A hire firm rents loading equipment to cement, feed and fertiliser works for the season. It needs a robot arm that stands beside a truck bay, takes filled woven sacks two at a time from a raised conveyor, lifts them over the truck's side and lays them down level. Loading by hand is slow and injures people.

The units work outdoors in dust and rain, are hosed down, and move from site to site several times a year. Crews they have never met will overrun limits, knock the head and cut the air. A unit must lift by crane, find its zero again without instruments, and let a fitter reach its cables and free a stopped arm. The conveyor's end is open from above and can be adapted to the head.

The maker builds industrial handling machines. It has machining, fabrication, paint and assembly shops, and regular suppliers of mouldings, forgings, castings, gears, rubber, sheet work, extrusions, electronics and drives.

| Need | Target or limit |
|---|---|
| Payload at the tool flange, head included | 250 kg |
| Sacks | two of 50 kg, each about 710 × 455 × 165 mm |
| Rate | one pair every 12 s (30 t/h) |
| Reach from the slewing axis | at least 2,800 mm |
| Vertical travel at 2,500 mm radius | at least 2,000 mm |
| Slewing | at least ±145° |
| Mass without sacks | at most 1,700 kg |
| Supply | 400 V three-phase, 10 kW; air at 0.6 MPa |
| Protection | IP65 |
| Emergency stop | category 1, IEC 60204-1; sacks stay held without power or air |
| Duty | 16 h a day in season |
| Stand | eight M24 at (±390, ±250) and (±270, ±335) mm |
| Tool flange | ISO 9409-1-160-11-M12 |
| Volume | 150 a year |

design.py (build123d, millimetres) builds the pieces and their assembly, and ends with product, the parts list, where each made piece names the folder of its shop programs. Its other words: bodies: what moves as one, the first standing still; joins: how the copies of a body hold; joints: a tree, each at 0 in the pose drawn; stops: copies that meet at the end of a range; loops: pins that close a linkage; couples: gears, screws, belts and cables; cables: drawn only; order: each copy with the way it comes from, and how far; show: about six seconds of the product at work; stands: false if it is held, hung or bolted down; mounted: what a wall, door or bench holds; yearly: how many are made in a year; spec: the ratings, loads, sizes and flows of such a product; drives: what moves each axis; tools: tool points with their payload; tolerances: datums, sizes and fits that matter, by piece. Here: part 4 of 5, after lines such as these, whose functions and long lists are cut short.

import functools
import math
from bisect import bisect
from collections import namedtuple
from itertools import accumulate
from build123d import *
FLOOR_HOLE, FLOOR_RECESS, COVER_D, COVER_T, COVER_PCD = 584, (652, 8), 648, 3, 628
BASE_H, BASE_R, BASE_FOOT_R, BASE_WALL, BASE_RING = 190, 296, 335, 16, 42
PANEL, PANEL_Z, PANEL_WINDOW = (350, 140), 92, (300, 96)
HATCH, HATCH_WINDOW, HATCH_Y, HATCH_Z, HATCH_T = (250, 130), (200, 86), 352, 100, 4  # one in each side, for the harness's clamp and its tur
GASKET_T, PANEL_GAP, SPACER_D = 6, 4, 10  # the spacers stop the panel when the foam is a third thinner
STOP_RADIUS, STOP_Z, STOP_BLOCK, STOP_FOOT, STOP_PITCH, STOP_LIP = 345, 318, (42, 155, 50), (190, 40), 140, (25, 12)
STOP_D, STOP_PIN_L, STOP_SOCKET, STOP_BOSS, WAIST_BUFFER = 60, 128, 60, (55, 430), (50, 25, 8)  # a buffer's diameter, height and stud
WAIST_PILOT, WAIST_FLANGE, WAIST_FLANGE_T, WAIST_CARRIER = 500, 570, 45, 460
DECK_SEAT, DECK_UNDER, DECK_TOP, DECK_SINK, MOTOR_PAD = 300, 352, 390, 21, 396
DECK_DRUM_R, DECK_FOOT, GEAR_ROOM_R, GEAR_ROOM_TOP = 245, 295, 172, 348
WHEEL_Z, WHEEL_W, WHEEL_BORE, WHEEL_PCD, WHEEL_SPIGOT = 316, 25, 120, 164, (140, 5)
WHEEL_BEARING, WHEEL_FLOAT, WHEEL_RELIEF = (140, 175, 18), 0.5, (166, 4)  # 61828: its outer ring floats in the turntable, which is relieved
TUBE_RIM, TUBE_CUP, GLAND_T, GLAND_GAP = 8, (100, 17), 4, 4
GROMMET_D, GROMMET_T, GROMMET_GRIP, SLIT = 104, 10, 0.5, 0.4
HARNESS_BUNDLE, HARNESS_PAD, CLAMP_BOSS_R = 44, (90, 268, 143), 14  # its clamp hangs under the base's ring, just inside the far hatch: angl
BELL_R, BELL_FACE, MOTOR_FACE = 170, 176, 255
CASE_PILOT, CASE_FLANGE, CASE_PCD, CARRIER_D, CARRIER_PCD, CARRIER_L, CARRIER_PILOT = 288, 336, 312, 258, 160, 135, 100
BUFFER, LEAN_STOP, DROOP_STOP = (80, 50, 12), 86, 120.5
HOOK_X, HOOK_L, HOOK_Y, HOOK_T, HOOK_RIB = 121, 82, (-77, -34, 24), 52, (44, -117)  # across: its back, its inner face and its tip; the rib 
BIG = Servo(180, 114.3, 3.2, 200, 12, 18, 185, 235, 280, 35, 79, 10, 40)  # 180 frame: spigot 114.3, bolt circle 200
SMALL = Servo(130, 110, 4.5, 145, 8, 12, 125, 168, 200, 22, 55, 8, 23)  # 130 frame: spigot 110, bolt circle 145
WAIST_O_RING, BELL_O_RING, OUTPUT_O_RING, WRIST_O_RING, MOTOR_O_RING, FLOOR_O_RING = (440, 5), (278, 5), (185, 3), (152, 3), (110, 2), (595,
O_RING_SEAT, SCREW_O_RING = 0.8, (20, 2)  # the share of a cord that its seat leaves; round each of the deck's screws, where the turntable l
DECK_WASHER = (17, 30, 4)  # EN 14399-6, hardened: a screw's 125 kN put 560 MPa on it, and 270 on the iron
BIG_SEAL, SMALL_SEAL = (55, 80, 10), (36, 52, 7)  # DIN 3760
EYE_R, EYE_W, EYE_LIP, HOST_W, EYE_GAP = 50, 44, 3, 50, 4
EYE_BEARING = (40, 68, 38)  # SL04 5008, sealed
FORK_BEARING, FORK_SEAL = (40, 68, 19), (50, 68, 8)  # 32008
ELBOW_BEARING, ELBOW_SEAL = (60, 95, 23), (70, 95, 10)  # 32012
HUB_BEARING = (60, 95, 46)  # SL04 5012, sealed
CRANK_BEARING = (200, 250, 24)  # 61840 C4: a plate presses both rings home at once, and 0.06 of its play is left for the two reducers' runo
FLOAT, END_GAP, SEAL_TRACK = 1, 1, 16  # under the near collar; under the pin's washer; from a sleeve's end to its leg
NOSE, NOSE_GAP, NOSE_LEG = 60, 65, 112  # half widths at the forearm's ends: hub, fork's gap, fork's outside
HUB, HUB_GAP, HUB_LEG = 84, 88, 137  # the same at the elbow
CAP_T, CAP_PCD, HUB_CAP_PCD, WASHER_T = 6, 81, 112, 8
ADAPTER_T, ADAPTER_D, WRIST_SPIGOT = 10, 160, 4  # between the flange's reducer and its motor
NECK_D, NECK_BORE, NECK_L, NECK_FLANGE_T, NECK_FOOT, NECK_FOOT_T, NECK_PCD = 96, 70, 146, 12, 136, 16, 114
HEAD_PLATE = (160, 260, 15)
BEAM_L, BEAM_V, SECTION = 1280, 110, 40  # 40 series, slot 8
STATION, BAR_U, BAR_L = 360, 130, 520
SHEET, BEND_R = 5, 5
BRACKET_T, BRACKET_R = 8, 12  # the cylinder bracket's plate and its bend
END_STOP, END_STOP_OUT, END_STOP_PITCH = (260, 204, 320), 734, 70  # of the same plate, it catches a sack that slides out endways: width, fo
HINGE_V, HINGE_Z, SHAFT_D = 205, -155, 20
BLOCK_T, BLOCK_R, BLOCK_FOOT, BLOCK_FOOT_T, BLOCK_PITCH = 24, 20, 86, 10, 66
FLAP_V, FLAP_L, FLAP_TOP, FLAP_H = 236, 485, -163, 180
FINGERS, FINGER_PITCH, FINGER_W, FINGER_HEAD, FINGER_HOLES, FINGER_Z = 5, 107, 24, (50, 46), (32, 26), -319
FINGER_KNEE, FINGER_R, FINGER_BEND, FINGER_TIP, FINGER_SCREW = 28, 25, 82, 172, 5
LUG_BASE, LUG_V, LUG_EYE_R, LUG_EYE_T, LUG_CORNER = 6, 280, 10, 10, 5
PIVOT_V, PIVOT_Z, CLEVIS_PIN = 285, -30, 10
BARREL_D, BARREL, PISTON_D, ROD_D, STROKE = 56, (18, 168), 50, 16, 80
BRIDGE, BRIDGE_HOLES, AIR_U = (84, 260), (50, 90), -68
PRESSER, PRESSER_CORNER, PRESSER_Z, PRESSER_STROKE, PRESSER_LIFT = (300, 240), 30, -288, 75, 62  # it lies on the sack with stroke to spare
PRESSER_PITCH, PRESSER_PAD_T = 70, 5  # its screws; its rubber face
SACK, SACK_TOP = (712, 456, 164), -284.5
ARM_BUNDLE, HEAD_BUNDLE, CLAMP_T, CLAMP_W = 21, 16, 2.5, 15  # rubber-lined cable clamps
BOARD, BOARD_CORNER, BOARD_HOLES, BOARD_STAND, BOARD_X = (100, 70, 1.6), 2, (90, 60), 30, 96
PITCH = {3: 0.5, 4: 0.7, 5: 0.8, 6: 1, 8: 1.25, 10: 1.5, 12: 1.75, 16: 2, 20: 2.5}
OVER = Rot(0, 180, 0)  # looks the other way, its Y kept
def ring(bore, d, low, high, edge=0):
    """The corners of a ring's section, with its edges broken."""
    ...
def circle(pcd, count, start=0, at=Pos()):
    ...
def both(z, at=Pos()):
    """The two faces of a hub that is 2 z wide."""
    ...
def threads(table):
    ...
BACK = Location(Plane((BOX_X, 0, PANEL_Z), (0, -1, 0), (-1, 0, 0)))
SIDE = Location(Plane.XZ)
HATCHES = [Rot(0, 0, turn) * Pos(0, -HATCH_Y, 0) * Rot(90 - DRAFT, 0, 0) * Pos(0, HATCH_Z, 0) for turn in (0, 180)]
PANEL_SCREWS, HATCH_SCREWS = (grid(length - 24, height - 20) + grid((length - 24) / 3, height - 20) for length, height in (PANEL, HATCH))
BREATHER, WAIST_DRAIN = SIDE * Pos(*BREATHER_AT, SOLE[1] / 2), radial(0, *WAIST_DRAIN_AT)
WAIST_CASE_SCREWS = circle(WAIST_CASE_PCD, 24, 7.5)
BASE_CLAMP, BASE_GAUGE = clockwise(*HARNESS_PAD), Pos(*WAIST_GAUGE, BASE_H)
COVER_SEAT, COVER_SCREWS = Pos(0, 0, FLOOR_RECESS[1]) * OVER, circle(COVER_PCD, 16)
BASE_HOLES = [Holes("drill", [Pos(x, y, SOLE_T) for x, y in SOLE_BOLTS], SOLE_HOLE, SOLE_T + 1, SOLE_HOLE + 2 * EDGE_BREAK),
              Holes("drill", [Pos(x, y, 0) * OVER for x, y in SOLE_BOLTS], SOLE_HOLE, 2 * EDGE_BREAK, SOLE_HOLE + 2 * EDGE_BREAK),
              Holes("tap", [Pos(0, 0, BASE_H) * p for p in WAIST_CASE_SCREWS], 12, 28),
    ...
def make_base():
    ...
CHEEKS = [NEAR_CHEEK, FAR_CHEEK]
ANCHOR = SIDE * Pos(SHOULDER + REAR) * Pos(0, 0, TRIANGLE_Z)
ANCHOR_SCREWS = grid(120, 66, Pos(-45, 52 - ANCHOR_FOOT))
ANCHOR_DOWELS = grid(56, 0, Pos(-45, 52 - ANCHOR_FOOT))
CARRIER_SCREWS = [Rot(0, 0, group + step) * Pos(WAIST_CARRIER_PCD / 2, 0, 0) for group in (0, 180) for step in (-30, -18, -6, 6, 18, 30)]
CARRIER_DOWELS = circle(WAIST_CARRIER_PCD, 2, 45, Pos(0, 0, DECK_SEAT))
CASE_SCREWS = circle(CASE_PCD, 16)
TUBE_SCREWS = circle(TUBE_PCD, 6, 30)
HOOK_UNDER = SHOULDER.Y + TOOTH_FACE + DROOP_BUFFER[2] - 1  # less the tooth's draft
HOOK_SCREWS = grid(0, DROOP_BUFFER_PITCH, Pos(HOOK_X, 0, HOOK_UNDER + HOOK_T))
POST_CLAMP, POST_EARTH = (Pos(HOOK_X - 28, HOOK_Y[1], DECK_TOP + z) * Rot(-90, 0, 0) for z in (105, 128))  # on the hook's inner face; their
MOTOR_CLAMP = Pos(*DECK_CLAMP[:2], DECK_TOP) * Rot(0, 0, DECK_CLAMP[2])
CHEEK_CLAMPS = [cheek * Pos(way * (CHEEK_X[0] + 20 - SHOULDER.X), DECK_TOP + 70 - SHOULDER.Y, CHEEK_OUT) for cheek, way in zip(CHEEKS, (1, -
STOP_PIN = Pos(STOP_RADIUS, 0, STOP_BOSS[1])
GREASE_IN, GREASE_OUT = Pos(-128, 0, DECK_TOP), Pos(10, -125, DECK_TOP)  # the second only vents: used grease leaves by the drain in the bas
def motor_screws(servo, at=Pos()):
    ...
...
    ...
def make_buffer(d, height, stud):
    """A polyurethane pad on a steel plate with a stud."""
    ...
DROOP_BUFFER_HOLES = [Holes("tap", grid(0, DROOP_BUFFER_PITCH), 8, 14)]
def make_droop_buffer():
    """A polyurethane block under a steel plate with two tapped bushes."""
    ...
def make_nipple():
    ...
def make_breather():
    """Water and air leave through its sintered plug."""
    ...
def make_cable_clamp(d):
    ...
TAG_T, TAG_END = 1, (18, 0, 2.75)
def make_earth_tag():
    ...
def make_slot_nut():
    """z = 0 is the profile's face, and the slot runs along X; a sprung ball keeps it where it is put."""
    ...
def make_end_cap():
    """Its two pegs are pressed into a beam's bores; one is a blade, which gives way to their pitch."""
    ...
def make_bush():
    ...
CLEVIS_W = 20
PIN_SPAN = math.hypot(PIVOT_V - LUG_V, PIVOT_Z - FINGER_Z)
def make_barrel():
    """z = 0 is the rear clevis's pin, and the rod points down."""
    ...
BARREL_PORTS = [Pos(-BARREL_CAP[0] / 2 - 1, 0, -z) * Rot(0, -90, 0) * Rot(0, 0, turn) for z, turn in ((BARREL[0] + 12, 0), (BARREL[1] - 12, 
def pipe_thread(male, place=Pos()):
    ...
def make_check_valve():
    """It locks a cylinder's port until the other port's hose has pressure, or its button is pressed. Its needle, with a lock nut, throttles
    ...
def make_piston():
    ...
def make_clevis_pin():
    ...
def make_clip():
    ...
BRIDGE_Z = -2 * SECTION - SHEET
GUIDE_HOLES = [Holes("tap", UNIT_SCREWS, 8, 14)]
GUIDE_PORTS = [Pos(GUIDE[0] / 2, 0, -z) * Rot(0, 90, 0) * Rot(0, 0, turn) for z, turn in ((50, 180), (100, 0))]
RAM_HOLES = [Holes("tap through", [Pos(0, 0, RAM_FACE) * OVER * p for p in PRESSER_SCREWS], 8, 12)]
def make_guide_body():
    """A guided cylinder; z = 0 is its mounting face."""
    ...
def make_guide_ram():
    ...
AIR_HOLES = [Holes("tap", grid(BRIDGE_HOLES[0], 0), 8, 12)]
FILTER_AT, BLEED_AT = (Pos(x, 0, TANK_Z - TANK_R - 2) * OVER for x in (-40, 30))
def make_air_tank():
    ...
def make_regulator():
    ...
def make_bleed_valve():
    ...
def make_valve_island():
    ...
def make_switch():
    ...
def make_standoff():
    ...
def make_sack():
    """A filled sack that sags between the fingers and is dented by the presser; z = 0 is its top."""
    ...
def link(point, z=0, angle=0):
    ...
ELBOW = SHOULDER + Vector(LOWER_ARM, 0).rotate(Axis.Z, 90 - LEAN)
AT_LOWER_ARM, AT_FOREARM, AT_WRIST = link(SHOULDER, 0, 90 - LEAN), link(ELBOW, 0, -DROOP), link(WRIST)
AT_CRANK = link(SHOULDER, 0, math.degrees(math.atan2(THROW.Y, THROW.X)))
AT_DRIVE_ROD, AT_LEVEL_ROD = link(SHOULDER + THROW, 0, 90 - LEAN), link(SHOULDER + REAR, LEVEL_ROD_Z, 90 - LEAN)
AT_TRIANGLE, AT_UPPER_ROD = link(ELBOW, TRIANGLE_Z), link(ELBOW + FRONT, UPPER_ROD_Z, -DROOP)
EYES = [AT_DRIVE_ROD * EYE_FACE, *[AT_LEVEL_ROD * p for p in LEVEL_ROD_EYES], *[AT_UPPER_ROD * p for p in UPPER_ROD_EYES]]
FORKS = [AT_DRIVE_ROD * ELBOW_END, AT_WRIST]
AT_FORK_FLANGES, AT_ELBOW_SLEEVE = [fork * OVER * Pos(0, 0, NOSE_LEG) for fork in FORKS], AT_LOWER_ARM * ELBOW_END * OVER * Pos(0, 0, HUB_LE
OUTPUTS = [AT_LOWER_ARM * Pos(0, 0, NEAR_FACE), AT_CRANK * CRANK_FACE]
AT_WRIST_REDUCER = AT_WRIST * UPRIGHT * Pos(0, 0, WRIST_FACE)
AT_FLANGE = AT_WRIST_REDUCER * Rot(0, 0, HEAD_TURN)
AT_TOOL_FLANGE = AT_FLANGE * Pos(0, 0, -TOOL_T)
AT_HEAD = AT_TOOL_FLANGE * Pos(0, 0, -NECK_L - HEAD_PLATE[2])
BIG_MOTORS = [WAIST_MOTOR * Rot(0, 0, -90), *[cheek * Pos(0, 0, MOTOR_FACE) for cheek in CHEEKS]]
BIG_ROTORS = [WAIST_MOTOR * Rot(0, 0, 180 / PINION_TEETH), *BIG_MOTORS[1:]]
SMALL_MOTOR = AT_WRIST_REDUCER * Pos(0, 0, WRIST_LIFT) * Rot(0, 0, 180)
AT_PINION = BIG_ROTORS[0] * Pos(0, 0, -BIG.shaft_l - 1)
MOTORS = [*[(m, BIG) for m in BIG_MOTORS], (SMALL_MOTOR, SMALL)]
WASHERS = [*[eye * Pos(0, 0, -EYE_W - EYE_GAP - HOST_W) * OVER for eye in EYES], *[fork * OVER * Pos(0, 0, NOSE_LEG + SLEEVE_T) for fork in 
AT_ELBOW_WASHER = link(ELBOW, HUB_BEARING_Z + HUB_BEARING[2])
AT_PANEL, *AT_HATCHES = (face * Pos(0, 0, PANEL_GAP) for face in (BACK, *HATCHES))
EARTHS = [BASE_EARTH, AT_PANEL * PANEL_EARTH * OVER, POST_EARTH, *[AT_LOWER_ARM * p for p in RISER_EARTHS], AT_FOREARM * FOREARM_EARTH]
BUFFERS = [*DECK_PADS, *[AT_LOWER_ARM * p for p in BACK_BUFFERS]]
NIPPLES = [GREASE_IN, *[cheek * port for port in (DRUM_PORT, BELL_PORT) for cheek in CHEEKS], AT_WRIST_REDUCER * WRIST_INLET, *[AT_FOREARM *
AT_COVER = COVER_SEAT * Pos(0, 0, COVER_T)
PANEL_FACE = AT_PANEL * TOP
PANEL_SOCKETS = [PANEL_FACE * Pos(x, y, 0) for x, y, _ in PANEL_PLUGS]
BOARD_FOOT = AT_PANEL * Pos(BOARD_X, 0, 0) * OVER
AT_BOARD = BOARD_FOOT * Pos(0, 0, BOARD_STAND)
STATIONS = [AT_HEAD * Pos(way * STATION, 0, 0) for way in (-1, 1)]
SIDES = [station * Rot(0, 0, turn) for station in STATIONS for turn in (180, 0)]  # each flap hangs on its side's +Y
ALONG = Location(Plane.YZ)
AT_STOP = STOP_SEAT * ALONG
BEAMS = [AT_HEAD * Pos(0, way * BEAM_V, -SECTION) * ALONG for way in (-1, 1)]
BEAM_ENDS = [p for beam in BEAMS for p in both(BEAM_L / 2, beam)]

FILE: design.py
FLAPS = [side * Location(Plane((0, FLAP_V, 0), (-1, 0, 0), (0, 1, 0))) for side in SIDES]
HINGES = [side * Pos(0, HINGE_V, HINGE_Z) * ALONG for side in SIDES]
BLOCKS = [hinge * Pos(0, 0, way * BAR_U) for hinge in HINGES for way in (1, -1)]
ARMS = [hinge * Pos(0, 0, way * ARM_U) for hinge in HINGES for way in (1, -1)]
BUSHES = [p for hinge in HINGES for p in both(BAR_U + BLOCK_T / 2, hinge)]
GUSSETS = [side * Pos(way * BAR_U, BEAM_V + SECTION / 2, -2 * SECTION) for side in SIDES for way in (1, -1)]
BRACKETS = [side * Location(Plane((-BRACKET_T / 2, BEAM_V + SECTION / 2, -SECTION), (0, 0, 1), (0, 1, 0))) for side in SIDES]
END_STOPS = [AT_HEAD * Location(Plane((way * END_STOP_OUT, 0, -2 * SECTION), (0, -way, 0), (0, 0, -1))) for way in (-1, 1)]  # their legs hang down
CYLINDERS = [side * Pos(0, PIVOT_V, PIVOT_Z) * Rot(math.degrees(math.asin((LUG_V - PIVOT_V) / PIN_SPAN)), 0, 0) for side in SIDES]
CLEVIS_PINS = [cylinder * Pos(CLEVIS_W / 2, 0, z) * Rot(0, 90, 0) for cylinder in CYLINDERS for z in (0, -PIN_SPAN)]
BRIDGES = [AT_HEAD * Pos(u, 0, BRIDGE_Z) for u in (-STATION, STATION, AIR_U)]
AT_TANK, AT_VALVES = (BRIDGES[2] * Pos(0, way * BRIDGE_HOLES[1] / 2, 0) for way in (-1, 1))
GUIDES = [bridge * Rot(0, 0, turn) for bridge, turn in zip(BRIDGES, (0, 180))]  # their ports face the valves
PRESSERS = [station * Pos(0, 0, PRESSER_Z) for station in STATIONS]
UNDER, CROSS, OUTER = Pos(0, 0, -SHEET), Rot(0, 0, 90), Pos(0, 0, 2 * SHEET)
MIDDLE = FINGERS // 2
HEAD_CLAMP = AT_HEAD * Location(Plane((-430, SECTION / 2 - BEAM_V, -SECTION / 2), (0, 0, 1), (0, 1, 0)))
ARM_CLAMPS = [AT_FOREARM * FOREARM_CLAMP, AT_WRIST * WRIST_CLAMP, AT_FOREARM * INNER_CLAMP, *[AT_LOWER_ARM * p for p in RISER_CLAMPS], POST_CLAMP, *CHEEK_CLAMPS, MOTOR_CLAMP]
CLAMPS = [*ARM_CLAMPS, HEAD_CLAMP, BASE_CLAMP]
CHECK_VALVES = [cylinder * port for cylinder in CYLINDERS for port in BARREL_PORTS] + [guide * port for guide in GUIDES for port in GUIDE_PORTS]
GUSSET_LEGS = [g * p for g in GUSSETS for p in GUSSET_LEG_SCREWS]
BEAM_NUTS = [*[AT_HEAD * p for p in PLATE_BEAM_SCREWS], *[p * UNDER for p in GUSSET_LEGS], *[b * p * Pos(0, 0, -BRACKET_T) * CROSS for b in BRACKETS for p in BRACKET_SCREWS], *[b * p * TOP * OVER for b in BRIDGES for p in BRIDGE_SCREWS],
             *[e * p * Pos(0, 0, -BRACKET_T) * CROSS for e in END_STOPS for p in END_STOP_SCREWS], HEAD_CLAMP * CROSS]
BAR_NUTS = [*[g * GUSSET_FOOT_SCREW * UNDER * CROSS for g in GUSSETS], *[b * p * Pos(0, 0, -BLOCK_FOOT_T) for b in BLOCKS for p in BLOCK_FOOT_SCREWS]]

DECK_WASHERS = [Pos(0, 0, DECK_TOP - DECK_SINK) * p for p in CARRIER_SCREWS]

# Cap screws are of class 12.9. Every screw gets thread locker, which also seals the plugs, the gear screws and the panel's tapped holes.
SCREWS = {  # name: size, places
    "Waist case screw": ("ISO4762 M12x70", [Pos(0, 0, BASE_H + WAIST_FLANGE_T) * p for p in WAIST_CASE_SCREWS]),
    "Wheel screw": ("ISO4762 M8x45", [Pos(0, 0, WHEEL_Z + WHEEL_W - 9) * p for p in WHEEL_SCREWS]),
    "Deck screw": ("ISO4762 M16x100", [p * Pos(0, 0, DECK_WASHER[2]) for p in DECK_WASHERS]),
    "Tube screw": ("ISO4762 M6x25", [Pos(0, 0, MOTOR_PAD + TUBE_RIM + GLAND_T) * p for p in TUBE_SCREWS]),
    "Stop screw": ("ISO4762 M16x55", [STOP_PIN]),
    "Buffer screw": ("ISO10642 M8x65", HOOK_SCREWS),
    "Cover screw": ("ISO7380 M6x10", [AT_COVER * p for p in COVER_SCREWS]),
    "Stop block screw": ("ISO4762 M16x65", [AT_STOP * p for p in STOP_BLOCK_HOLES[0].places]),
    "Grease plug": ("ISO4026 M10x10", [*[cheek * p for cheek in CHEEKS for p in BELL_PLUGS], GREASE_OUT, WAIST_DRAIN, AT_WRIST_REDUCER * WRIST_DRAIN]),
    "Motor screw": ("ISO4762 M12x35", [p for m in BIG_MOTORS for p in motor_screws(BIG, m * Pos(0, 0, BIG.flange))]),
    "Encoder screw": ("ISO4762 M5x55", [m * p for m in BIG_MOTORS for p in cap_screws(BIG, BIG.cap)]),
    "Output screw": ("ISO4762 M16x150", [out * Pos(0, 0, CARRIER_L - 11) * p for out in OUTPUTS for p in OUTPUT_SCREWS]),
    "Bell screw": ("ISO4762 M12x110", [cheek * Pos(0, 0, BELL_FACE - BELL_SINK) * p for cheek in CHEEKS for p in CASE_SCREWS]),
    "Gear screw": ("ISO4762 M10x100", [cheek * Pos(0, 0, ARM_GEAR_TIP) * OVER for cheek in CHEEKS]),
    "Anchor screw": ("ISO4762 M16x75", [ANCHOR * HOST_FACE * p for p in ANCHOR_SCREWS]),
    "Pin screw": ("ISO10642 M10x25", [p * Pos(0, 0, WASHER_T) for p in WASHERS]),
    "Cap screw": ("ISO10642 M4x14", [eye * p for eye in EYES for p in EYE_CAP_HOLES[0].places]),
    "Fork flange screw": ("ISO10642 M4x14", [flange * p for flange in AT_FORK_FLANGES for p in FORK_FLANGE_HOLES[0].places]),
    "Elbow sleeve screw": ("ISO10642 M5x18", [AT_ELBOW_SLEEVE * p for p in ELBOW_SLEEVE_HOLES[0].places]),
    "Elbow screw": ("ISO10642 M12x35", [AT_ELBOW_WASHER * Pos(0, 0, WASHER_T)]),
    "Hub cap screw": ("ISO10642 M5x18", [AT_TRIANGLE * HUB_FACE * p for p in HUB_CAP_HOLES[0].places]),
    "Wrist case screw": ("ISO4762 M8x50", [AT_WRIST * WRIST_UNDER * Pos(0, 0, ADAPTER_T + 20) * p for p in WRIST_SCREWS]),
    "Wrist motor screw": ("ISO4762 M8x25", motor_screws(SMALL, SMALL_MOTOR * Pos(0, 0, SMALL.flange))),
    "Wrist gear screw": ("ISO4762 M6x35", [AT_WRIST_REDUCER * Pos(0, 0, WRIST_GEAR_TIP) * OVER]),
    "Flange screw": ("ISO4762 M10x30", [AT_TOOL_FLANGE * Pos(0, 0, 11) * OVER * p for p in FLANGE_SCREWS]),
    "Neck screw": ("ISO4762 M12x30", [AT_TOOL_FLANGE * p * Pos(0, 0, -NECK_FLANGE_T) * OVER for p in TOOL_SCREWS]),
    "Head screw": ("ISO4762 M10x30", [AT_HEAD * p * OVER for p in NECK_SCREWS]),
    "Beam screw": ("ISO4762 M8x25", [AT_HEAD * p for p in HEAD_PLATE_HOLES[0].places]),
    "Gusset screw": ("ISO4762 M8x16", GUSSET_LEGS),
    "Bar screw": ("ISO4762 M8x16", [g * GUSSET_FOOT_SCREW for g in GUSSETS]),
    "Bracket screw": ("ISO4762 M8x18", [b * p for b in BRACKETS for p in BRACKET_SCREWS]),
    "End stop screw": ("ISO4762 M8x18", [e * p for e in END_STOPS for p in END_STOP_SCREWS]),
    "Bridge screw": ("ISO4762 M8x16", [b * p * OVER for b in BRIDGES for p in BRIDGE_SCREWS]),
    "Unit screw": ("ISO4762 M8x16", [b * TOP * p for b in BRIDGES for p in UNIT_SCREWS]),
    "Presser screw": ("ISO7380 M8x16", [plate * p * OVER for plate in PRESSERS for p in PRESSER_SCREWS]),
    "Block screw": ("ISO7380 M8x20", [b * p for b in BLOCKS for p in BLOCK_FOOT_SCREWS]),
    "Arm screw": ("ISO7380 M8x16", [flap * TOP * p for flap in FLAPS for p in ARM_SCREWS]),
    "Set screw": ("ISO4026 M8x8", [arm * Pos(-SHAFT_D / 2 - 8, 0, 0) * Rot(0, -90, 0) for arm in ARMS]),
    "Finger screw": (f"ISO4762 M{FINGER_SCREW}x10", [flap * f * OUTER * p for flap in FLAPS for f in FINGER_PLACES[:MIDDLE] + FINGER_PLACES[MIDDLE + 1:] for p in FINGER_SCREWS]),
    "Lug screw": (f"ISO4762 M{FINGER_SCREW}x16", [flap * FINGER_PLACES[MIDDLE] * OUTER * p for flap in FLAPS for p in LUG_HOLES[0].places]),
    "Panel screw": ("ISO4762 M6x18", [PANEL_FACE * p for p in PANEL_SCREWS]),
    "Hatch screw": ("ISO4762 M6x18", [hatch * Pos(0, 0, HATCH_T) * p for hatch in AT_HATCHES for p in HATCH_SCREWS]),
    "Blanking screw": ("ISO4762 M8x10", [AT_LOWER_ARM * p for p in DRESS_SCREWS]),
    "Clamp screw": ("ISO4762 M8x12", [p * Pos(0, 0, CLAMP_T) for p in CLAMPS]),
    "Earth screw": ("ISO7045 M5x6", [p * Pos(0, 0, TAG_T) for p in EARTHS]),
    "Board screw": ("ISO7045 M3x6", [AT_BOARD * Pos(0, 0, BOARD[2]) * p for p in BOARD_SCREWS]),
}


def screws(name):
    size, places = SCREWS[name]
    return at(places, make_screw(size))


def at(places, piece):
    return [place * piece for place in places]


if __name__ == "__main__":
    eye_rings, fork_rings, elbow_rings = make_rings(EYE_BEARING), make_rings(FORK_BEARING, tapered=True), make_rings(ELBOW_BEARING, tapered=True)
    hub_rings, crank_rings, wheel_rings = make_rings(HUB_BEARING), make_rings(CRANK_BEARING), make_rings(WHEEL_BEARING)
    in_eyes = [eye * Pos(0, 0, EYE_LIP - EYE_W) for eye in EYES]
    in_forks = [p for fork in FORKS for p in both(FORK_CONE, fork)]
    in_elbow, in_foot = both(ELBOW_CONE, AT_FOREARM), AT_LOWER_ARM * OVER * Pos(0, 0, CRANK_JOURNAL)
    assembly = Compound(children=[
        Pos() * make_base(),  # Base-1
        COVER_SEAT * Pos(0, 0, -O_RING_SEAT * FLOOR_O_RING[1]) * lying(FLOOR_O_RING) * make_o_ring(FLOOR_O_RING),  # Floor seal-1
        COVER_SEAT * make_plate(cover_flat(), thick=COVER_T),  # Floor cover-1
        *screws("Cover screw"),  # Cover screw
        BASE_CLAMP * make_cable_clamp(HARNESS_BUNDLE),  # Harness clamp-1
        AT_STOP * make_stop_block(),  # Stop block-1
        *screws("Stop block screw"),  # Stop block screw
        *at([AT_STOP * p for p in STOP_PADS], make_buffer(*WAIST_BUFFER)),  # Waist buffer
        AT_PANEL * Pos(0, 0, -GASKET_T) * make_plate(gasket_flat(PANEL, PANEL_WINDOW, PANEL_SCREWS), thick=GASKET_T),  # Panel gasket-1
        *at([BACK * p for p in PANEL_SCREWS] + [hatch * p for hatch in HATCHES for p in HATCH_SCREWS], make_turned(ring(6.4, SPACER_D, 0, PANEL_GAP))),  # Panel spacer
        AT_PANEL * make_plate(panel_flat(), PANEL_HOLES),  # Connector panel-1
        *at(PANEL_SOCKETS[:3], make_panel_socket(BIG.plug)),  # Power socket
        PANEL_SOCKETS[3] * make_panel_socket(SMALL.plug),  # Wrist socket-1
        PANEL_SOCKETS[4] * make_panel_socket(PANEL_PLUGS[4][2]),  # Signal socket-1
        PANEL_SOCKETS[5] * make_panel_socket(PANEL_PLUGS[5][2]),  # Air coupling-1
        PANEL_SOCKETS[6] * make_battery_holder(PANEL_PLUGS[6][2]),  # Battery holder-1
        *at(PANEL_SOCKETS[:3], make_ring_nut(BIG.plug)),  # Power socket nut
        PANEL_SOCKETS[3] * make_ring_nut(SMALL.plug),  # Wrist socket nut-1
        PANEL_SOCKETS[4] * make_ring_nut(PANEL_PLUGS[4][2]),  # Signal socket nut-1
        PANEL_SOCKETS[5] * make_ring_nut(PANEL_PLUGS[5][2]),  # Air coupling nut-1
        PANEL_SOCKETS[6] * make_ring_nut(PANEL_PLUGS[6][2]),  # Battery holder nut-1
        *at([PANEL_FACE * p for p in PANEL_BUTTONS], make_switch()),  # Brake button
        *at([BOARD_FOOT * p for p in BOARD_SCREWS], make_standoff()),  # Standoff
        AT_BOARD * make_brake_board(),  # Brake board-1
        *screws("Board screw"),  # Board screw
        *at(EARTHS, make_earth_tag()),  # Earth tag
        *screws("Earth screw"),  # Earth screw
        *screws("Panel screw"),  # Panel screw
        *at([p * Pos(0, 0, -GASKET_T) for p in AT_HATCHES], make_plate(gasket_flat(HATCH, HATCH_WINDOW, HATCH_SCREWS), thick=GASKET_T)),  # Hatch gasket
        *at(AT_HATCHES, make_plate(hatch_flat(), thick=HATCH_T)),  # Hatch cover
        *screws("Hatch screw"),  # Hatch screw
        BREATHER * make_breather(),  # Breather-1
        Pos() * make_waist_case(),  # Waist reducer case-1
        Pos() * make_waist_carrier(),  # Waist reducer carrier-1
        Pos() * make_waist_sun(),  # Waist reducer sun-1
        *screws("Waist case screw"),  # Waist case screw
        Pos(0, 0, DECK_SEAT) * OVER * lying(WAIST_O_RING) * make_o_ring(WAIST_O_RING),  # Deck seal-1
        *at([p * OVER * lying(SCREW_O_RING) for p in SCREW_GLANDS.places], make_o_ring(SCREW_O_RING)),  # Screw seal
        *at(CARRIER_DOWELS, make_diamond_pin(12, 24, 26)),  # Deck dowel
        Pos(0, 0, WHEEL_Z) * make_centre_gear(),  # Centre gear-1
        *screws("Wheel screw"),  # Wheel screw
        Pos(0, 0, GEAR_ROOM_TOP) * wheel_rings[0],  # Gear bearing outer-1
        Pos(0, 0, GEAR_ROOM_TOP) * wheel_rings[1],  # Gear bearing inner-1
        Pos() * make_turntable(),  # Turntable-1
        *at(DECK_WASHERS, make_turned(ring(*DECK_WASHER[:2], 0, DECK_WASHER[2]))),  # Deck washer
        *screws("Deck screw"),  # Deck screw
        Pos(0, 0, MOTOR_PAD) * make_turned(CABLE_TUBE, CABLE_TUBE_HOLES),  # Cable tube-1
        *screws("Tube screw"),  # Tube screw
        *at([Pos(0, 0, MOTOR_PAD + TUBE_LEDGE + k * GROMMET_T) for k in range(2)], make_plate(grommet_flat(), thick=GROMMET_T)),  # Tube grommet
        *at(circle(0, 2, 0, Pos(0, 0, MOTOR_PAD + TUBE_RIM)), make_plate(gland_flat(), thick=GLAND_T)),  # Gland plate
        Pos(STOP_RADIUS, 0, DECK_UNDER + STOP_SOCKET) * make_turned(WAIST_STOP, WAIST_STOP_HOLES),  # Waist stop-1
        *screws("Stop screw"),  # Stop screw
        *at(BUFFERS, make_buffer(*BUFFER)),  # Arm buffer
        Pos(HOOK_X, 0, HOOK_UNDER) * make_droop_buffer(),  # Droop buffer-1
        *screws("Buffer screw"),  # Buffer screw
        *at(NIPPLES, make_nipple()),  # Grease nipple
        *screws("Grease plug"),  # Grease plug
        *at(BIG_MOTORS, make_stator(BIG)),  # Motor
        *at(BIG_ROTORS, make_rotor(BIG)),  # Rotor
        *at(BIG_MOTORS, make_brake(BIG)),  # Brake
        *at(BIG_MOTORS, make_encoder(BIG)),  # Encoder
        *screws("Motor screw"),  # Motor screw
        *screws("Encoder screw"),  # Encoder screw
        *at([m * power_socket(BIG) for m in BIG_MOTORS], make_plug(BIG.plug)),  # Power plug
        SMALL_MOTOR * power_socket(SMALL) * make_plug(SMALL.plug),  # Wrist plug-1
        *at([m * encoder_socket(servo) for m, servo in MOTORS], make_plug(17)),  # Encoder plug
        AT_PINION * make_waist_pinion(),  # Waist pinion-1
        *at(CHEEKS, make_arm_case()),  # Arm reducer case
        *at(OUTPUTS, make_arm_carrier()),  # Arm reducer carrier
        *at(CHEEKS, make_input_gear(BIG, MOTOR_FACE, ARM_GEAR_TIP, 32, BIG_SEAL[0])),  # Arm reducer sun
        *screws("Gear screw"),  # Gear screw
        *screws("Output screw"),  # Output screw
        *at([p * OUTPUT_DOWEL * OVER for p in OUTPUTS], make_diamond_pin(10, 12, 12)),  # Output dowel
        *at([p * lying(OUTPUT_O_RING) for p in OUTPUTS], make_o_ring(OUTPUT_O_RING)),  # Output seal
        *at([cheek * Pos(0, 0, CARRIER_L + 10) * lying(BELL_O_RING) for cheek in CHEEKS], make_o_ring(BELL_O_RING)),  # Bell seal
        *at(CHEEKS, make_turned(BELL, BELL_HOLES)),  # Motor bell
        *at([cheek * Pos(0, 0, SEAL_Z) for cheek in CHEEKS], make_lip_seal(BIG_SEAL)),  # Input seal
        *screws("Bell screw"),  # Bell screw
        ANCHOR * make_anchor(),  # Anchor-1
        *at([ANCHOR * p * Pos(0, 0, -HOST_W) for p in ANCHOR_DOWELS], make_dowel(12, 60)),  # Anchor dowel
        *screws("Anchor screw"),  # Anchor screw
        AT_LOWER_ARM * make_lower_arm(),  # Lower arm-1
        *screws("Blanking screw"),  # Blanking screw
        in_foot * crank_rings[0],  # Crank bearing outer-1
        in_foot * crank_rings[1],  # Crank bearing inner-1
        AT_CRANK * make_crank(),  # Crank-1
        AT_FOREARM * make_forearm(),  # Forearm-1
        *at(in_elbow, elbow_rings[0]),  # Elbow bearing outer
        *at(in_elbow, elbow_rings[1]),  # Elbow bearing inner
        *at([p * OVER for p in both(HUB - 0.5, AT_FOREARM)], make_lip_seal(ELBOW_SEAL)),  # Elbow seal
        link(ELBOW, HUB_LEG + FLOAT) * make_turned(ELBOW_COLLAR),  # Elbow collar-1

        AT_ELBOW_SLEEVE * make_turned(ELBOW_SLEEVE, ELBOW_SLEEVE_HOLES),  # Elbow sleeve-1
        *screws("Elbow sleeve screw"),  # Elbow sleeve screw
        link(ELBOW) * make_turned(ELBOW_SPACER),  # Elbow spacer-1
        link(ELBOW, -HUB_LEG - ELBOW_SLEEVE_T) * OVER * make_turned(ELBOW_SHAFT, ELBOW_SHAFT_HOLES),  # Elbow shaft-1
        AT_TRIANGLE * make_triangle(),  # Triangle-1
        link(ELBOW, HUB_BEARING_Z) * hub_rings[0],  # Hub bearing outer-1
        link(ELBOW, HUB_BEARING_Z) * hub_rings[1],  # Hub bearing inner-1
        AT_ELBOW_WASHER * make_turned(ELBOW_WASHER),  # Elbow washer-1
        *screws("Elbow screw"),  # Elbow screw
        AT_TRIANGLE * HUB_FACE * make_turned(HUB_CAP, HUB_CAP_HOLES),  # Hub cap-1
        *screws("Hub cap screw"),  # Hub cap screw
        AT_DRIVE_ROD * make_drive_rod(),  # Drive rod-1
        AT_LEVEL_ROD * make_level_rod(),  # Level rod-1
        AT_UPPER_ROD * make_upper_rod(),  # Upper rod-1
        *at(in_eyes, eye_rings[0]),  # Eye bearing outer
        *at(in_eyes, eye_rings[1]),  # Eye bearing inner
        *at([eye * Pos(0, 0, -EYE_W - EYE_GAP) for eye in EYES], make_turned(PIN_SPACER)),  # Pin spacer
        *at([eye * Pos(0, 0, -EYE_SPIGOT) for eye in EYES], make_turned(ROD_PIN, ROD_PIN_HOLES)),  # Rod pin
        *at(EYES, make_turned(EYE_CAP, EYE_CAP_HOLES)),  # Eye cap
        *screws("Cap screw"),  # Cap screw
        *at(in_forks, fork_rings[0]),  # Fork bearing outer
        *at(in_forks, fork_rings[1]),  # Fork bearing inner
        *at([p * OVER for fork in FORKS for p in both(NOSE - 0.5, fork)], make_lip_seal(FORK_SEAL)),  # Fork seal
        *at([fork * Pos(0, 0, NOSE_LEG + FLOAT) for fork in FORKS], make_turned(FORK_SLEEVE)),  # Fork sleeve
        *at(AT_FORK_FLANGES, make_turned(FORK_FLANGE, FORK_FLANGE_HOLES)),  # Fork flange
        *screws("Fork flange screw"),  # Fork flange screw
        *at(FORKS, make_turned(FORK_SPACER)),  # Fork spacer
        *at([fork * Pos(0, 0, NOSE_LEG + FLOAT + SLEEVE_T) for fork in FORKS], make_turned(FORK_PIN, FORK_PIN_HOLES)),  # Fork pin
        *at(WASHERS, make_turned(PIN_WASHER)),  # Pin washer
        *screws("Pin screw"),  # Pin screw
        AT_WRIST * make_wrist(),  # Wrist-1
        AT_WRIST_REDUCER * Pos(0, 0, WRIST_SEAT) * make_turned(ADAPTER, ADAPTER_HOLES),  # Motor adapter-1
        AT_WRIST_REDUCER * Pos(0, 0, WRIST_SEAT + ADAPTER_SEAL_Z) * make_lip_seal(SMALL_SEAL),  # Wrist seal-1
        AT_WRIST_REDUCER * Pos(0, 0, WRIST_SEAT + WRIST_SPIGOT) * lying(WRIST_O_RING) * make_o_ring(WRIST_O_RING),  # Adapter seal-1
        AT_WRIST_REDUCER * Pos(0, 0, WRIST_SEAT + GLAND_Z) * lying(MOTOR_O_RING) * make_o_ring(MOTOR_O_RING),  # Motor seal-1
        AT_WRIST_REDUCER * make_wrist_case(),  # Wrist reducer case-1
        AT_FLANGE * make_wrist_carrier(),  # Wrist reducer carrier-1
        SMALL_MOTOR * Pos(0, 0, -WRIST_LIFT) * make_input_gear(SMALL, WRIST_LIFT, WRIST_GEAR_TIP, 20, SMALL_SEAL[0]),  # Wrist reducer sun-1
        *screws("Wrist case screw"),  # Wrist case screw
        SMALL_MOTOR * make_stator(SMALL),  # Wrist motor-1
        SMALL_MOTOR * make_rotor(SMALL),  # Wrist rotor-1
        SMALL_MOTOR * make_brake(SMALL),  # Wrist brake-1
        SMALL_MOTOR * make_encoder(SMALL),  # Wrist encoder-1
        *screws("Wrist gear screw"),  # Wrist gear screw
        *screws("Wrist motor screw"),  # Wrist motor screw
        AT_TOOL_FLANGE * make_turned(TOOL_FLANGE, [*TOOL_FLANGE_HOLES, TOOL_NOTCH]),  # Tool flange-1
        AT_FLANGE * FLANGE_DOWEL * CROSS * OVER * make_diamond_pin(8, 10, 10),  # Flange dowel-1
        *screws("Flange screw"),  # Flange screw
        AT_TOOL_FLANGE * TOOL_DOWEL * Pos(0, 0, -6.5) * make_dowel(12, 20),  # Tool dowel-1
        AT_TOOL_FLANGE * make_turned(NECK, NECK_HOLES),  # Neck-1
        *screws("Neck screw"),  # Neck screw
        *at([AT_HEAD * p * Pos(0, 0, HEAD_PLATE[2]) * OVER for p in NECK_DOWELS], make_diamond_pin(10, 10.5, 9.5)),  # Head dowel
        AT_HEAD * make_head_plate(),  # Head plate-1
        *screws("Head screw"),  # Head screw
        *at(BEAMS, make_profile(2 * SECTION, BEAM_L)),  # Beam
        *at(BEAM_ENDS, make_end_cap()),  # End cap
        *at([station * Pos(way * BAR_U, 0, BAR_UNDER + SECTION / 2) * SIDE for station in STATIONS for way in (-1, 1)], make_profile(SECTION, BAR_L)),  # Cross bar
        *at(BEAM_NUTS + BAR_NUTS, make_slot_nut()),  # Slot nut
        *screws("Beam screw"),  # Beam screw
        *at(GUSSETS, make_gusset()),  # Gusset
        *screws("Gusset screw"),  # Gusset screw
        *screws("Bar screw"),  # Bar screw
        *at(BRACKETS, make_cylinder_bracket()),  # Cylinder bracket
        *screws("Bracket screw"),  # Bracket screw
        *at(END_STOPS, make_end_stop()),  # End stop
        *screws("End stop screw"),  # End stop screw
        *at(BRIDGES, make_plate(bridge_flat())),  # Bridge
        *screws("Bridge screw"),  # Bridge screw
        *screws("Unit screw"),  # Unit screw
        *at(GUIDES, make_guide_body()),  # Presser cylinder
        *at(GUIDES, make_guide_ram()),  # Presser ram
        *at(PRESSERS, make_plate(presser_flat())),  # Presser plate
        *at([p * OVER for p in PRESSERS], make_plate(pad_flat(), thick=PRESSER_PAD_T)),  # Presser pad
        *screws("Presser screw"),  # Presser screw
        AT_TANK * make_air_tank(),  # Air tank-1
        AT_TANK * FILTER_AT * make_regulator(),  # Regulator-1
        AT_TANK * BLEED_AT * make_bleed_valve(),  # Bleed valve-1
        AT_VALVES * make_valve_island(),  # Valve island-1
        *at(BLOCKS, make_hinge_block()),  # Hinge block
        *at(BUSHES, make_bush()),  # Bush
        *screws("Block screw"),  # Block screw
        *at(HINGES, make_turned(FLAP_SHAFT)),  # Flap shaft
        *at(ARMS, make_flap_arm()),  # Flap arm
        *screws("Set screw"),  # Set screw
        *at(FLAPS, make_plate(flap_flat(), FLAP_HOLES)),  # Flap
        *screws("Arm screw"),  # Arm screw
        *at([flap * f * OUTER * OVER for flap in FLAPS for f in FINGER_PLACES], make_finger()),  # Finger
        *screws("Finger screw"),  # Finger screw
        *at([flap * FINGER_PLACES[MIDDLE] * OUTER for flap in FLAPS], make_rod_lug()),  # Rod lug
        *screws("Lug screw"),  # Lug screw
        *at(CYLINDERS, make_barrel()),  # Flap cylinder
        *at(CYLINDERS, make_piston()),  # Piston rod
        *at(CHECK_VALVES, make_check_valve()),  # Check valve
        *at(CLEVIS_PINS, make_clevis_pin()),  # Clevis pin
        *at([p * Pos(0, 0, -CLEVIS_W - 1.225) for p in CLEVIS_PINS], make_clip()),  # Clip
        *at(ARM_CLAMPS, make_cable_clamp(ARM_BUNDLE)),  # Arm cable clamp
        HEAD_CLAMP * make_cable_clamp(HEAD_BUNDLE),  # Head cable clamp-1
        *screws("Clamp screw"),  # Clamp screw
        *at([station * Pos(0, 0, SACK_TOP) for station in STATIONS], make_sack()),  # Sack
    ])


# ================================================================ the product
def one(name, k):
    return f"{name}-{k + 1}"


def batch(name, k, size):
    """The k-th set of so many copies."""
    return [one(name, k * size + i) for i in range(size)]


def first(name, count):
    return batch(name, 0, count)


def every(name):
    return first(name, len(SCREWS[name][1]))


def made(name, material, finish, holes=()):
    return {name: {"folder": name.lower().replace(" ", "_"), "material": material, "finish": finish, **({"threads": threads(holes)} if threads(holes) else {})}}


def bought(name, what, finish, material, grams, thread=(), **more):
    return {name: {"bought": what, "finish": finish, "material": material, "grams": grams, **({"threads": list(thread)} if thread else {}), **more}}


def bearing(name, what, grams):
    return bought(f"{name} bearing outer", what, "steel", "steel", grams * 0.55) | bought(f"{name} bearing inner", what, "steel", "steel", grams * 0.45)


def thread(male, d, pitch, start, end):
    return {"male": male, "d": d, "pitch": pitch, "from": [0, 0, start], "to": [0, 0, end]}


def servo_parts(names, what, servo, grams):
    return (bought(names[0], what, "#1b1c24 paint", "aluminium", grams[0]) | bought(names[1], what, "steel", "steel", grams[1], threads(shaft_holes(servo)))
            | bought(names[2], what, "#1b1c24 paint", "steel", grams[2], socket_thread(power_socket(servo), servo.plug) + threads(brake_holes(servo)))
            | bought(names[3], what, "#14141a paint", "aluminium", grams[3], socket_thread(encoder_socket(servo), 17)))


def buffer(name, size, grams):
    d, height, stud = size
    return bought(name, f"polyurethane buffer {d} x {height}, 90 Shore A, M{stud}", "black rubber", "TPU", grams, [thread(True, stud, PITCH[stud], 0, -1.25 * stud)])


def diamond_pin(name, size, grams):
    return bought(name, f"diamond locating pin {size}, hardened, shank s6", "steel", "steel", grams)


def panel_parts(name, what, d, grams):
    return bought(name, what, "nickel", "brass", grams, [thread(True, d, 1.5, -SHEET, -SHEET - 16)]) | bought(f"{name} nut", f"ring nut for {name.lower()}", "nickel", "brass", 25, [thread(False, d, 1.5, -SHEET - 6, -SHEET)])


WHITE, GREY, ALLOY, ZINC, BLACKED = "#d9d7d0 paint", "#8793a6 paint", "anodised aluminium", "zinc steel", "blackened steel"
# The iron is GJS-500. The foundry solution-treats the A356 castings and ages them to T6 before they are cut.
IRON, LIGHT, TOUGH, MILD, PLATE, BAR = "ductile iron", "aluminium A356", "alloy steel 42CrMo4", "steel C45", "mild steel S235", "aluminium 6061-T6"
WAIST_UNIT = "hollow cycloidal reducer, RV-500C class, with a grease port in its pilot, 36:1, 4900 N m rated, 12250 N m peak"
ARM_UNIT = "cycloidal reducer, RV type, size 550, with a grease port in its pilot, 193:1, 5390 N m rated, 13475 N m peak"
WRIST_UNIT = "cycloidal reducer, RV-80N class, 101:1, 784 N m rated, 1960 N m peak"
FLAP_UNIT, PRESSER_UNIT = f"air cylinder {PISTON_D} x {STROKE} with clevises and two reed switches", f"guided air cylinder {PISTON_D} x {PRESSER_STROKE} with two reed switches"
pieces = {
    **made("Base", IRON, WHITE, BASE_HOLES), **made("Turntable", IRON, WHITE, TURNTABLE_HOLES), **made("Anchor", IRON, WHITE), **made("Motor bell", IRON, WHITE, BELL_HOLES),
    **made("Lower arm", IRON, WHITE, LOWER_ARM_HOLES), **made("Crank", IRON, WHITE, CRANK_HOLES), **made("Drive rod", LIGHT, WHITE, DRIVE_ROD_HOLES),
    **made("Forearm", LIGHT, WHITE, FOREARM_HOLES), **made("Triangle", LIGHT, WHITE, TRIANGLE_HOLES), **made("Wrist", LIGHT, WHITE, WRIST_HOLES),
    **made("Level rod", LIGHT, WHITE, eye_holes(LEVEL_ROD_EYES)), **made("Upper rod", LIGHT, WHITE, eye_holes(UPPER_ROD_EYES)),
    **made("Centre gear", "case-hardening steel 16MnCr5", "steel"), **made("Waist pinion", "case-hardening steel 16MnCr5", "steel"), **made("Cable tube", BAR, ALLOY), **made("Waist stop", MILD, ZINC, WAIST_STOP_HOLES),
    **made("Elbow shaft", TOUGH, BLACKED, ELBOW_SHAFT_HOLES), **made("Fork pin", TOUGH, WHITE, FORK_PIN_HOLES), **made("Rod pin", TOUGH, BLACKED, ROD_PIN_HOLES),
    **made("Elbow collar", TOUGH, WHITE), **made("Elbow sleeve", TOUGH, WHITE), **made("Fork sleeve", TOUGH, WHITE), **made("Pin spacer", MILD, ZINC),
    **made("Pin washer", MILD, WHITE), **made("Elbow washer", MILD, ZINC), **made("Eye cap", BAR, WHITE), **made("Hub cap", BAR, WHITE),
    **made("Motor adapter", BAR, WHITE, ADAPTER_HOLES), **made("Tool flange", MILD, ZINC, TOOL_FLANGE_HOLES), **made("Neck", BAR, WHITE, NECK_HOLES), **made("Head plate", BAR, ALLOY),
    **made("Beam", "aluminium 6063-T6", ALLOY), **made("Cross bar", "aluminium 6063-T6", ALLOY), **made("Hinge block", BAR, "black anodised aluminium"), **made("Flap arm", BAR, ALLOY, ARM_HOLES),
    **made("Flap shaft", "hardened shaft steel", "steel"), **made("Rod lug", MILD, ZINC), **made("Finger", "wear steel 450 HB", ZINC), **made("Flap", PLATE, GREY, FLAP_HOLES),
    **made("Gusset", PLATE, GREY), **made("Cylinder bracket", PLATE, GREY), **made("End stop", PLATE, GREY), **made("Bridge", PLATE, GREY), **made("Presser plate", PLATE, GREY),
    **made("Connector panel", PLATE, WHITE, PANEL_HOLES), **made("Panel gasket", "foam", "black rubber"), **made("Brake board", "FR4", "green"), **made("Tube grommet", "rubber EPDM", "black rubber"),
    **made("Stop block", "structural steel S355", WHITE, STOP_BLOCK_HOLES), **made("Floor cover", PLATE, WHITE),
    **made("Fork flange", TOUGH, WHITE), **made("Fork spacer", MILD, "steel"), **made("Elbow spacer", MILD, "steel"),
    **made("Gland plate", PLATE, WHITE), **made("Hatch cover", PLATE, WHITE), **made("Hatch gasket", "foam", "black rubber"), **made("Presser pad", "rubber NBR", "black rubber"),
    **servo_parts(["Motor", "Rotor", "Brake", "Encoder"], "AC servo motor 400 V 5.5 kW, 35 N m at 1500 rpm, 88 N m peak, 3000 rpm at most, 180 frame, with thermal protector, 24 V brake of 72 N m and absolute encoder", BIG, (15000, 7000, 4500, 500)),
    **servo_parts(["Wrist motor", "Wrist rotor", "Wrist brake", "Wrist encoder"], "AC servo motor 400 V 1.8 kW, 11.5 N m at 1500 rpm, 29 N m peak, 3300 rpm at most, 130 frame, with thermal protector, 24 V brake and absolute encoder", SMALL, (5800, 2600, 2000, 300)),
    **bought("Waist reducer case", WAIST_UNIT, BLACKED, "steel", 62000), **bought("Waist reducer carrier", WAIST_UNIT, "steel", "steel", 87000, threads(WAIST_CARRIER_HOLES)),
    **bought("Waist reducer sun", WAIST_UNIT, "steel", "steel", 5000, threads(WAIST_SUN_HOLES)),
    **bought("Arm reducer case", ARM_UNIT, "steel", "steel", 22000), **bought("Arm reducer carrier", ARM_UNIT, "steel", "steel", 43000), **bought("Arm reducer sun", ARM_UNIT, "steel", "steel", 1200),
    **bought("Wrist reducer case", WRIST_UNIT, "#c4c4c2 paint", "steel", 3300, threads(WRIST_PORTS)), **bought("Wrist reducer carrier", WRIST_UNIT, "steel", "steel", 5800, threads(WRIST_CARRIER_HOLES)),
    **bought("Wrist reducer sun", WRIST_UNIT, "steel", "steel", 250),
    **bearing("Gear", "ball bearing 61828, 140 x 175 x 18", 930), **bearing("Crank", "sealed ball bearing 61840 C4, 200 x 250 x 24", 2700),
    **bearing("Elbow", "tapered roller bearing 32012, 60 x 95 x 23", 590), **bearing("Fork", "tapered roller bearing 32008, 40 x 68 x 19", 280),
    **bearing("Hub", "sealed double-row roller bearing SL04 5012, 60 x 95 x 46", 1250), **bearing("Eye", "sealed double-row roller bearing SL04 5008, 40 x 68 x 38", 560),
    **bought("Input seal", "lip seal 55 x 80 x 10", "black rubber", "rubber NBR", 40), **bought("Wrist seal", "lip seal 36 x 52 x 7", "black rubber", "rubber NBR", 14),
    **bought("Elbow seal", "springless lip seal 70 x 95 x 10", "black rubber", "rubber NBR", 45), **bought("Fork seal", "springless lip seal 50 x 68 x 8", "black rubber", "rubber NBR", 22),
    **{f"{name} seal": {"bought": f"ORING {bore}x{cord}"} for name, (bore, cord) in (("Deck", WAIST_O_RING), ("Screw", SCREW_O_RING), ("Bell", BELL_O_RING), ("Output", OUTPUT_O_RING), ("Adapter", WRIST_O_RING), ("Motor", MOTOR_O_RING), ("Floor", FLOOR_O_RING))},
    **bought("Deck washer", "hardened washer EN 14399-6, 17 x 30 x 4", ZINC, "steel", 15), **bought("Panel spacer", "spacer sleeve 6.4 x 10 x 4", ZINC, "steel", 1.5),
    **bought("Arm cable clamp", f"lined cable clamp {ARM_BUNDLE}, M8", ZINC, "steel", 22), **bought("Head cable clamp", f"lined cable clamp {HEAD_BUNDLE}, M8", ZINC, "steel", 18),
    **bought("Harness clamp", f"lined cable clamp {HARNESS_BUNDLE}, M8", ZINC, "steel", 40), **bought("Earth tag", "ring terminal M5 for the earth wire, 6 mm2", "nickel", "copper", 2),
    **bought("Power plug", "keyed M40 power plug, 6 poles, 630 V 70 A", "nickel", "brass", 420, plug_thread(BIG.plug)),
    **bought("Wrist plug", "keyed M23 power plug, 6 poles, 630 V 30 A", "nickel", "brass", 120, plug_thread(SMALL.plug)), **bought("Encoder plug", "keyed M17 signal plug, 9 poles", "nickel", "brass", 60, plug_thread(17)),
    **panel_parts("Power socket", "keyed M40 bulkhead socket with gasket, 6 poles, 630 V 70 A", BIG.plug, 300), **panel_parts("Wrist socket", "keyed M23 bulkhead socket with gasket, 8 poles, 630 V 30 A", SMALL.plug, 90),
    **panel_parts("Signal socket", "keyed bulkhead socket with gasket, 48 poles", PANEL_PLUGS[4][2], 150), **panel_parts("Air coupling", "bulkhead air coupling M20x1.5, 10 bar", PANEL_PLUGS[5][2], 90),
    **panel_parts("Battery holder", "sealed bulkhead holder with screw cap and a 3.6 V primary cell", PANEL_PLUGS[6][2], 80),
    **bought("Brake button", "sealed push button 24 V 2 A, M8", "black plastic", "brass", 8, [thread(True, 8, 1.25, 0, -8)]),
    **bought("Standoff", "spacer bolt M3 x 30", "brass", "brass", 5, [thread(True, 3, 0.5, 0, -5), thread(False, 3, 0.5, BOARD_STAND, BOARD_STAND - 8)]),
    **buffer("Waist buffer", WAIST_BUFFER, 90), **buffer("Arm buffer", BUFFER, 420),
    **bought("Droop buffer", "polyurethane buffer 100 x 50 x 28 on a steel plate, 90 Shore A, two M8", "black rubber", "TPU", 420, threads(DROOP_BUFFER_HOLES)),
    **bought("Breather", "breather and drain plug M12, IP66", "nickel", "brass", 22, [thread(True, 12, PITCH[12], 0, -10)]),
    **bought("Grease nipple", "grease nipple DIN 71412, M10", BLACKED, "steel", 10, [thread(True, 10, 1.5, 0, -8)]),
    "Anchor dowel": {"bought": "ISO2338 12x60"}, "Tool dowel": {"bought": "ISO2338 12x20"}, "Clip": {"bought": "DIN6799 8"},
    **diamond_pin("Deck dowel", "12 x 50", 34), **diamond_pin("Output dowel", "10 x 24", 12), **diamond_pin("Flange dowel", "8 x 20", 6), **diamond_pin("Head dowel", "10 x 20", 10),
    **bought("Slot nut", "slot nut M8, slot 8, with sprung ball", ZINC, "steel", 12, [thread(False, 8, 1.25, -1, -10.5)]), **bought("Bush", "flanged plain bearing 20 x 23 x 21.5", "#d8c98a plastic", "acetal (POM)", 4),
    **bought("End cap", "profile end cap 40 x 80", "black plastic", "PA6", 12),
    **bought("Flap cylinder", FLAP_UNIT, "aluminium", "aluminium", 650, [pipe_thread(False, p) for p in BARREL_PORTS]), **bought("Piston rod", FLAP_UNIT, "chrome", "steel", 400), **bought("Clevis pin", "clevis pin 10 x 24", ZINC, "steel", 18),
    **bought("Presser cylinder", PRESSER_UNIT, "aluminium", "aluminium", 2900, threads(GUIDE_HOLES) + [pipe_thread(False, p) for p in GUIDE_PORTS]),

    **bought("Presser ram", PRESSER_UNIT, "chrome", "steel", 1700, threads(RAM_HOLES)),
    **bought("Air tank", "air reservoir 0.3 l, 10 bar, with check valve", "#c8203c paint", "aluminium", 450, threads(AIR_HOLES) + [pipe_thread(False, p) for p in (FILTER_AT, BLEED_AT)]),
    **bought("Regulator", "filter regulator G1/4 with pressure switch, 6 bar", "#c9bfae plastic", "PA6", 220, [pipe_thread(True)]),
    **bought("Bleed valve", "push-button bleed valve G1/4, 10 bar", "brass", "brass", 35, [pipe_thread(True)]),
    **bought("Check valve", "pilot-operated check valve G1/4 with meter-out throttle, manual release and push-in fittings, 10 bar", "nickel", "brass", 60, [pipe_thread(True)]),
    **bought("Valve island", "valve island, six 5/3 valves 24 V 1 W that exhaust in their sprung centre, with 14 inputs, push-in fittings and a 5 bar zone", "#23232b plastic", "aluminium", 950, threads(AIR_HOLES)),
    **bought("Sack", "filled woven sack, 50 kg", "#e0914a plastic", "fabric", 50000, prop=True),
    **{name: {"bought": size, "finish": BLACKED if size.startswith("ISO4762") and name not in ("Bell screw", "Encoder screw") else ZINC} for name, (size, _) in SCREWS.items()},
}

EYE_RODS, EYE_HOSTS = ["drive rod", "level rod", "level rod", "upper rod", "upper rod"], ["crank", "turntable", "triangle", "triangle", "wrist"]
FORK_HOSTS = ["drive rod", "wrist"]
CLAMP_HOSTS = ["forearm", "wrist", "forearm", "lower arm", "lower arm", "turntable", "turntable", "turntable", "turntable", "head", "base"]
CLAMP_COPIES = [*first("Arm cable clamp", len(ARM_CLAMPS)), "Head cable clamp-1", "Harness clamp-1"]
EARTH_HOSTS = ["base", "base", "turntable", "lower arm", "lower arm", "forearm"]
SMALL_PARTS = ["Wrist motor-1", "Wrist brake-1", "Wrist encoder-1"]
IN_FOREARM = [*first("Elbow bearing outer", 2), *first("Elbow seal", 2), *first("Fork bearing outer", 4), *first("Fork seal", 4)]


def motor_parts(k):
    return [one(name, k) for name in ("Motor", "Brake", "Encoder")]


bodies = {
    "base": ["Base-1"],
    "turntable": ["Turntable-1", "Waist reducer carrier-1", "Deck seal-1", "Gear bearing outer-1", "Cable tube-1", "Waist stop-1", "Anchor-1", *motor_parts(0), *motor_parts(1), *motor_parts(2),
                  *[c for name in ("Deck screw", "Tube screw", "Stop screw", "Buffer screw", "Motor screw", "Bell screw", "Anchor screw", "Encoder screw") for c in every(name)],
                  *[c for name in ("Arm reducer case", "Bell seal", "Motor bell", "Input seal", "Anchor dowel", "Deck dowel", "Tube grommet", "Gland plate") for c in first(name, 2)],
                  *[c for name in ("Power plug", "Encoder plug") for c in first(name, 3)], *[c for name in ("Deck washer", "Screw seal") for c in first(name, len(CARRIER_SCREWS))],
                  *first("Arm buffer", 4), "Droop buffer-1", *first("Grease nipple", 5), *first("Grease plug", 5)],
    "centre gear": ["Centre gear-1", "Waist reducer sun-1", "Gear bearing inner-1", *every("Wheel screw")],
    "waist rotor": ["Rotor-1", "Waist pinion-1", "Pin washer-8", "Pin screw-8"],
    "shoulder rotor": ["Rotor-2", "Arm reducer sun-1", "Gear screw-1"],
    "crank rotor": ["Rotor-3", "Arm reducer sun-2", "Gear screw-2"],
    "lower arm": ["Lower arm-1", "Arm reducer carrier-1", "Output seal-1", *batch("Output screw", 0, 12), "Crank bearing outer-1", *first("Elbow bearing inner", 2),
                  "Elbow collar-1", "Elbow sleeve-1", "Elbow shaft-1", "Hub bearing inner-1", "Elbow spacer-1", "Elbow washer-1", "Elbow screw-1", *every("Elbow sleeve screw"),
                  "Output dowel-1", *batch("Arm buffer", 2, 2), *every("Blanking screw")],
    "crank": ["Crank-1", "Arm reducer carrier-2", "Output seal-2", *batch("Output screw", 1, 12), "Output dowel-2", "Crank bearing inner-1"],
    "forearm": ["Forearm-1", *IN_FOREARM, *batch("Grease nipple", 2, 3)],
    "drive rod": ["Drive rod-1"], "level rod": ["Level rod-1"], "upper rod": ["Upper rod-1"],
    "triangle": ["Triangle-1", "Hub bearing outer-1", "Hub cap-1", *every("Hub cap screw")],
    "wrist": ["Wrist-1", "Motor adapter-1", "Wrist seal-1", "Adapter seal-1", "Motor seal-1", "Wrist reducer case-1", "Grease nipple-6", "Grease plug-7", *SMALL_PARTS, "Wrist plug-1", "Encoder plug-4",
              *every("Wrist case screw"), *every("Wrist motor screw")],
    "wrist rotor": ["Wrist rotor-1", "Wrist reducer sun-1", "Wrist gear screw-1"],
    "head": ["Wrist reducer carrier-1", "Tool flange-1", "Flange dowel-1", "Tool dowel-1", "Neck-1", "Head plate-1", *first("Head dowel", 2), "Air tank-1", "Regulator-1", "Bleed valve-1", "Valve island-1",
             *first("Slot nut", len(BEAM_NUTS + BAR_NUTS)), *batch("Check valve", 2, 4),
             *[c for name, n in (("Beam", 2), ("End cap", 4), ("Cross bar", 4), ("Gusset", 8), ("Cylinder bracket", 4), ("Bridge", 3), ("Presser cylinder", 2), ("Hinge block", 8), ("Bush", 8), ("End stop", 2), ("Sack", 2)) for c in first(name, n)],
             *[c for name in ("Flange", "Neck", "Head", "Beam", "Gusset", "Bar", "Bracket", "Bridge", "Unit", "Block", "End stop") for c in every(f"{name} screw")]],
}
for k, (rod, host) in enumerate(zip(EYE_RODS, EYE_HOSTS)):
    bodies[rod] += [one("Eye bearing outer", k), one("Eye cap", k), *batch("Cap screw", k, 4)]
    bodies[host] += [one(name, k) for name in ("Eye bearing inner", "Pin spacer", "Rod pin", "Pin washer", "Pin screw")]
for k, host in enumerate(FORK_HOSTS):
    bodies[host] += [*batch("Fork bearing inner", k, 2), *[one(f"Fork {name}", k) for name in ("sleeve", "flange", "spacer", "pin")], *batch("Fork flange screw", k, 4), one("Pin washer", 5 + k), one("Pin screw", 5 + k)]
for k, host in enumerate(CLAMP_HOSTS):
    bodies[host] += [CLAMP_COPIES[k], one("Clamp screw", k)]
for k, host in enumerate(EARTH_HOSTS):
    bodies[host] += [one("Earth tag", k), one("Earth screw", k)]
for k in range(4):
    bodies[f"flap {k + 1}"] = [one("Flap", k), one("Flap shaft", k), one("Rod lug", k), *batch("Flap arm", k, 2), *batch("Set screw", k, 2), *batch("Arm screw", k, 4), *batch("Finger", k, FINGERS),
                               *batch("Finger screw", k, 4 * (FINGERS - 1)), *batch("Lug screw", k, 4)]
    bodies[f"barrel {k + 1}"] = [one("Flap cylinder", k), *batch("Check valve", k, 2), one("Clevis pin", 2 * k), one("Clip", 2 * k)]
    bodies[f"piston {k + 1}"] = [one("Piston rod", k), one("Clevis pin", 2 * k + 1), one("Clip", 2 * k + 1)]
for k in range(2):
    bodies[f"presser {k + 1}"] = [one("Presser ram", k), one("Presser plate", k), one("Presser pad", k), *batch("Presser screw", k, 2)]

joins = [["Gear bearing inner-1", "Centre gear-1", "press"], ["Crank bearing outer-1", "Lower arm-1", "press"], ["Crank bearing inner-1", "Crank-1", "press"], ["Flange dowel-1", "Wrist reducer carrier-1", "press"],
         *[[one(dowel, k), host, "press"] for k in range(2) for dowel, host in (("Deck dowel", "Waist reducer carrier-1"), ("Output dowel", one("Arm reducer carrier", k)), ("Head dowel", "Neck-1"))],
         ["Wrist seal-1", "Motor adapter-1", "press"], ["Tool dowel-1", "Tool flange-1", "press"], ["Hub bearing outer-1", "Triangle-1", "press"], *[[c, "Cable tube-1", "press"] for c in first("Tube grommet", 2)],
         *[[one("Presser pad", k), one("Presser plate", k), "glue"] for k in range(2)], *[[one("End cap", k), one("Beam", k // 2), "press"] for k in range(4)],
         *[[one("Input seal", k), one("Motor bell", k), "press"] for k in range(2)], *[[c, "Turntable-1", "press"] for c in first("Anchor dowel", 2)],
         *[[c, "Forearm-1", "press"] for c in IN_FOREARM], *[[one("Bush", k), one("Hinge block", k), "press"] for k in range(8)],
         *[[one("Eye bearing outer", k), f"{rod.capitalize()}-1", "press"] for k, rod in enumerate(EYE_RODS)], *[[one("Clip", k), one("Clevis pin", k), "snap"] for k in range(8)]]


def out(place):
    return [round(v, 6) for v in place.z_axis.direction]


def hinge(name, on, moves, place, axis=None, **more):
    return {"name": name, "type": "hinge", "on": on, "moves": moves, "at": list(place.position), "axis": axis or out(place), **more}


def slide(name, on, moves, place, ends):
    return {"name": name, "type": "slide", "on": on, "moves": moves, "at": list(place.position), "axis": out(place), "range": list(ends)}


def loop(a, b, place):
    return {"between": [a, b], "at": list(place.position), "axis": out(place)}


PRESSER_RANGE = PRESSER_LIFT - PRESSER_STROKE, PRESSER_LIFT
FORWARD, FAR, NEAR, ABOVE, BELOW = [0, 1, 0], [0, 1, 0], [0, -1, 0], [0, 0, 1], [0, 0, -1]
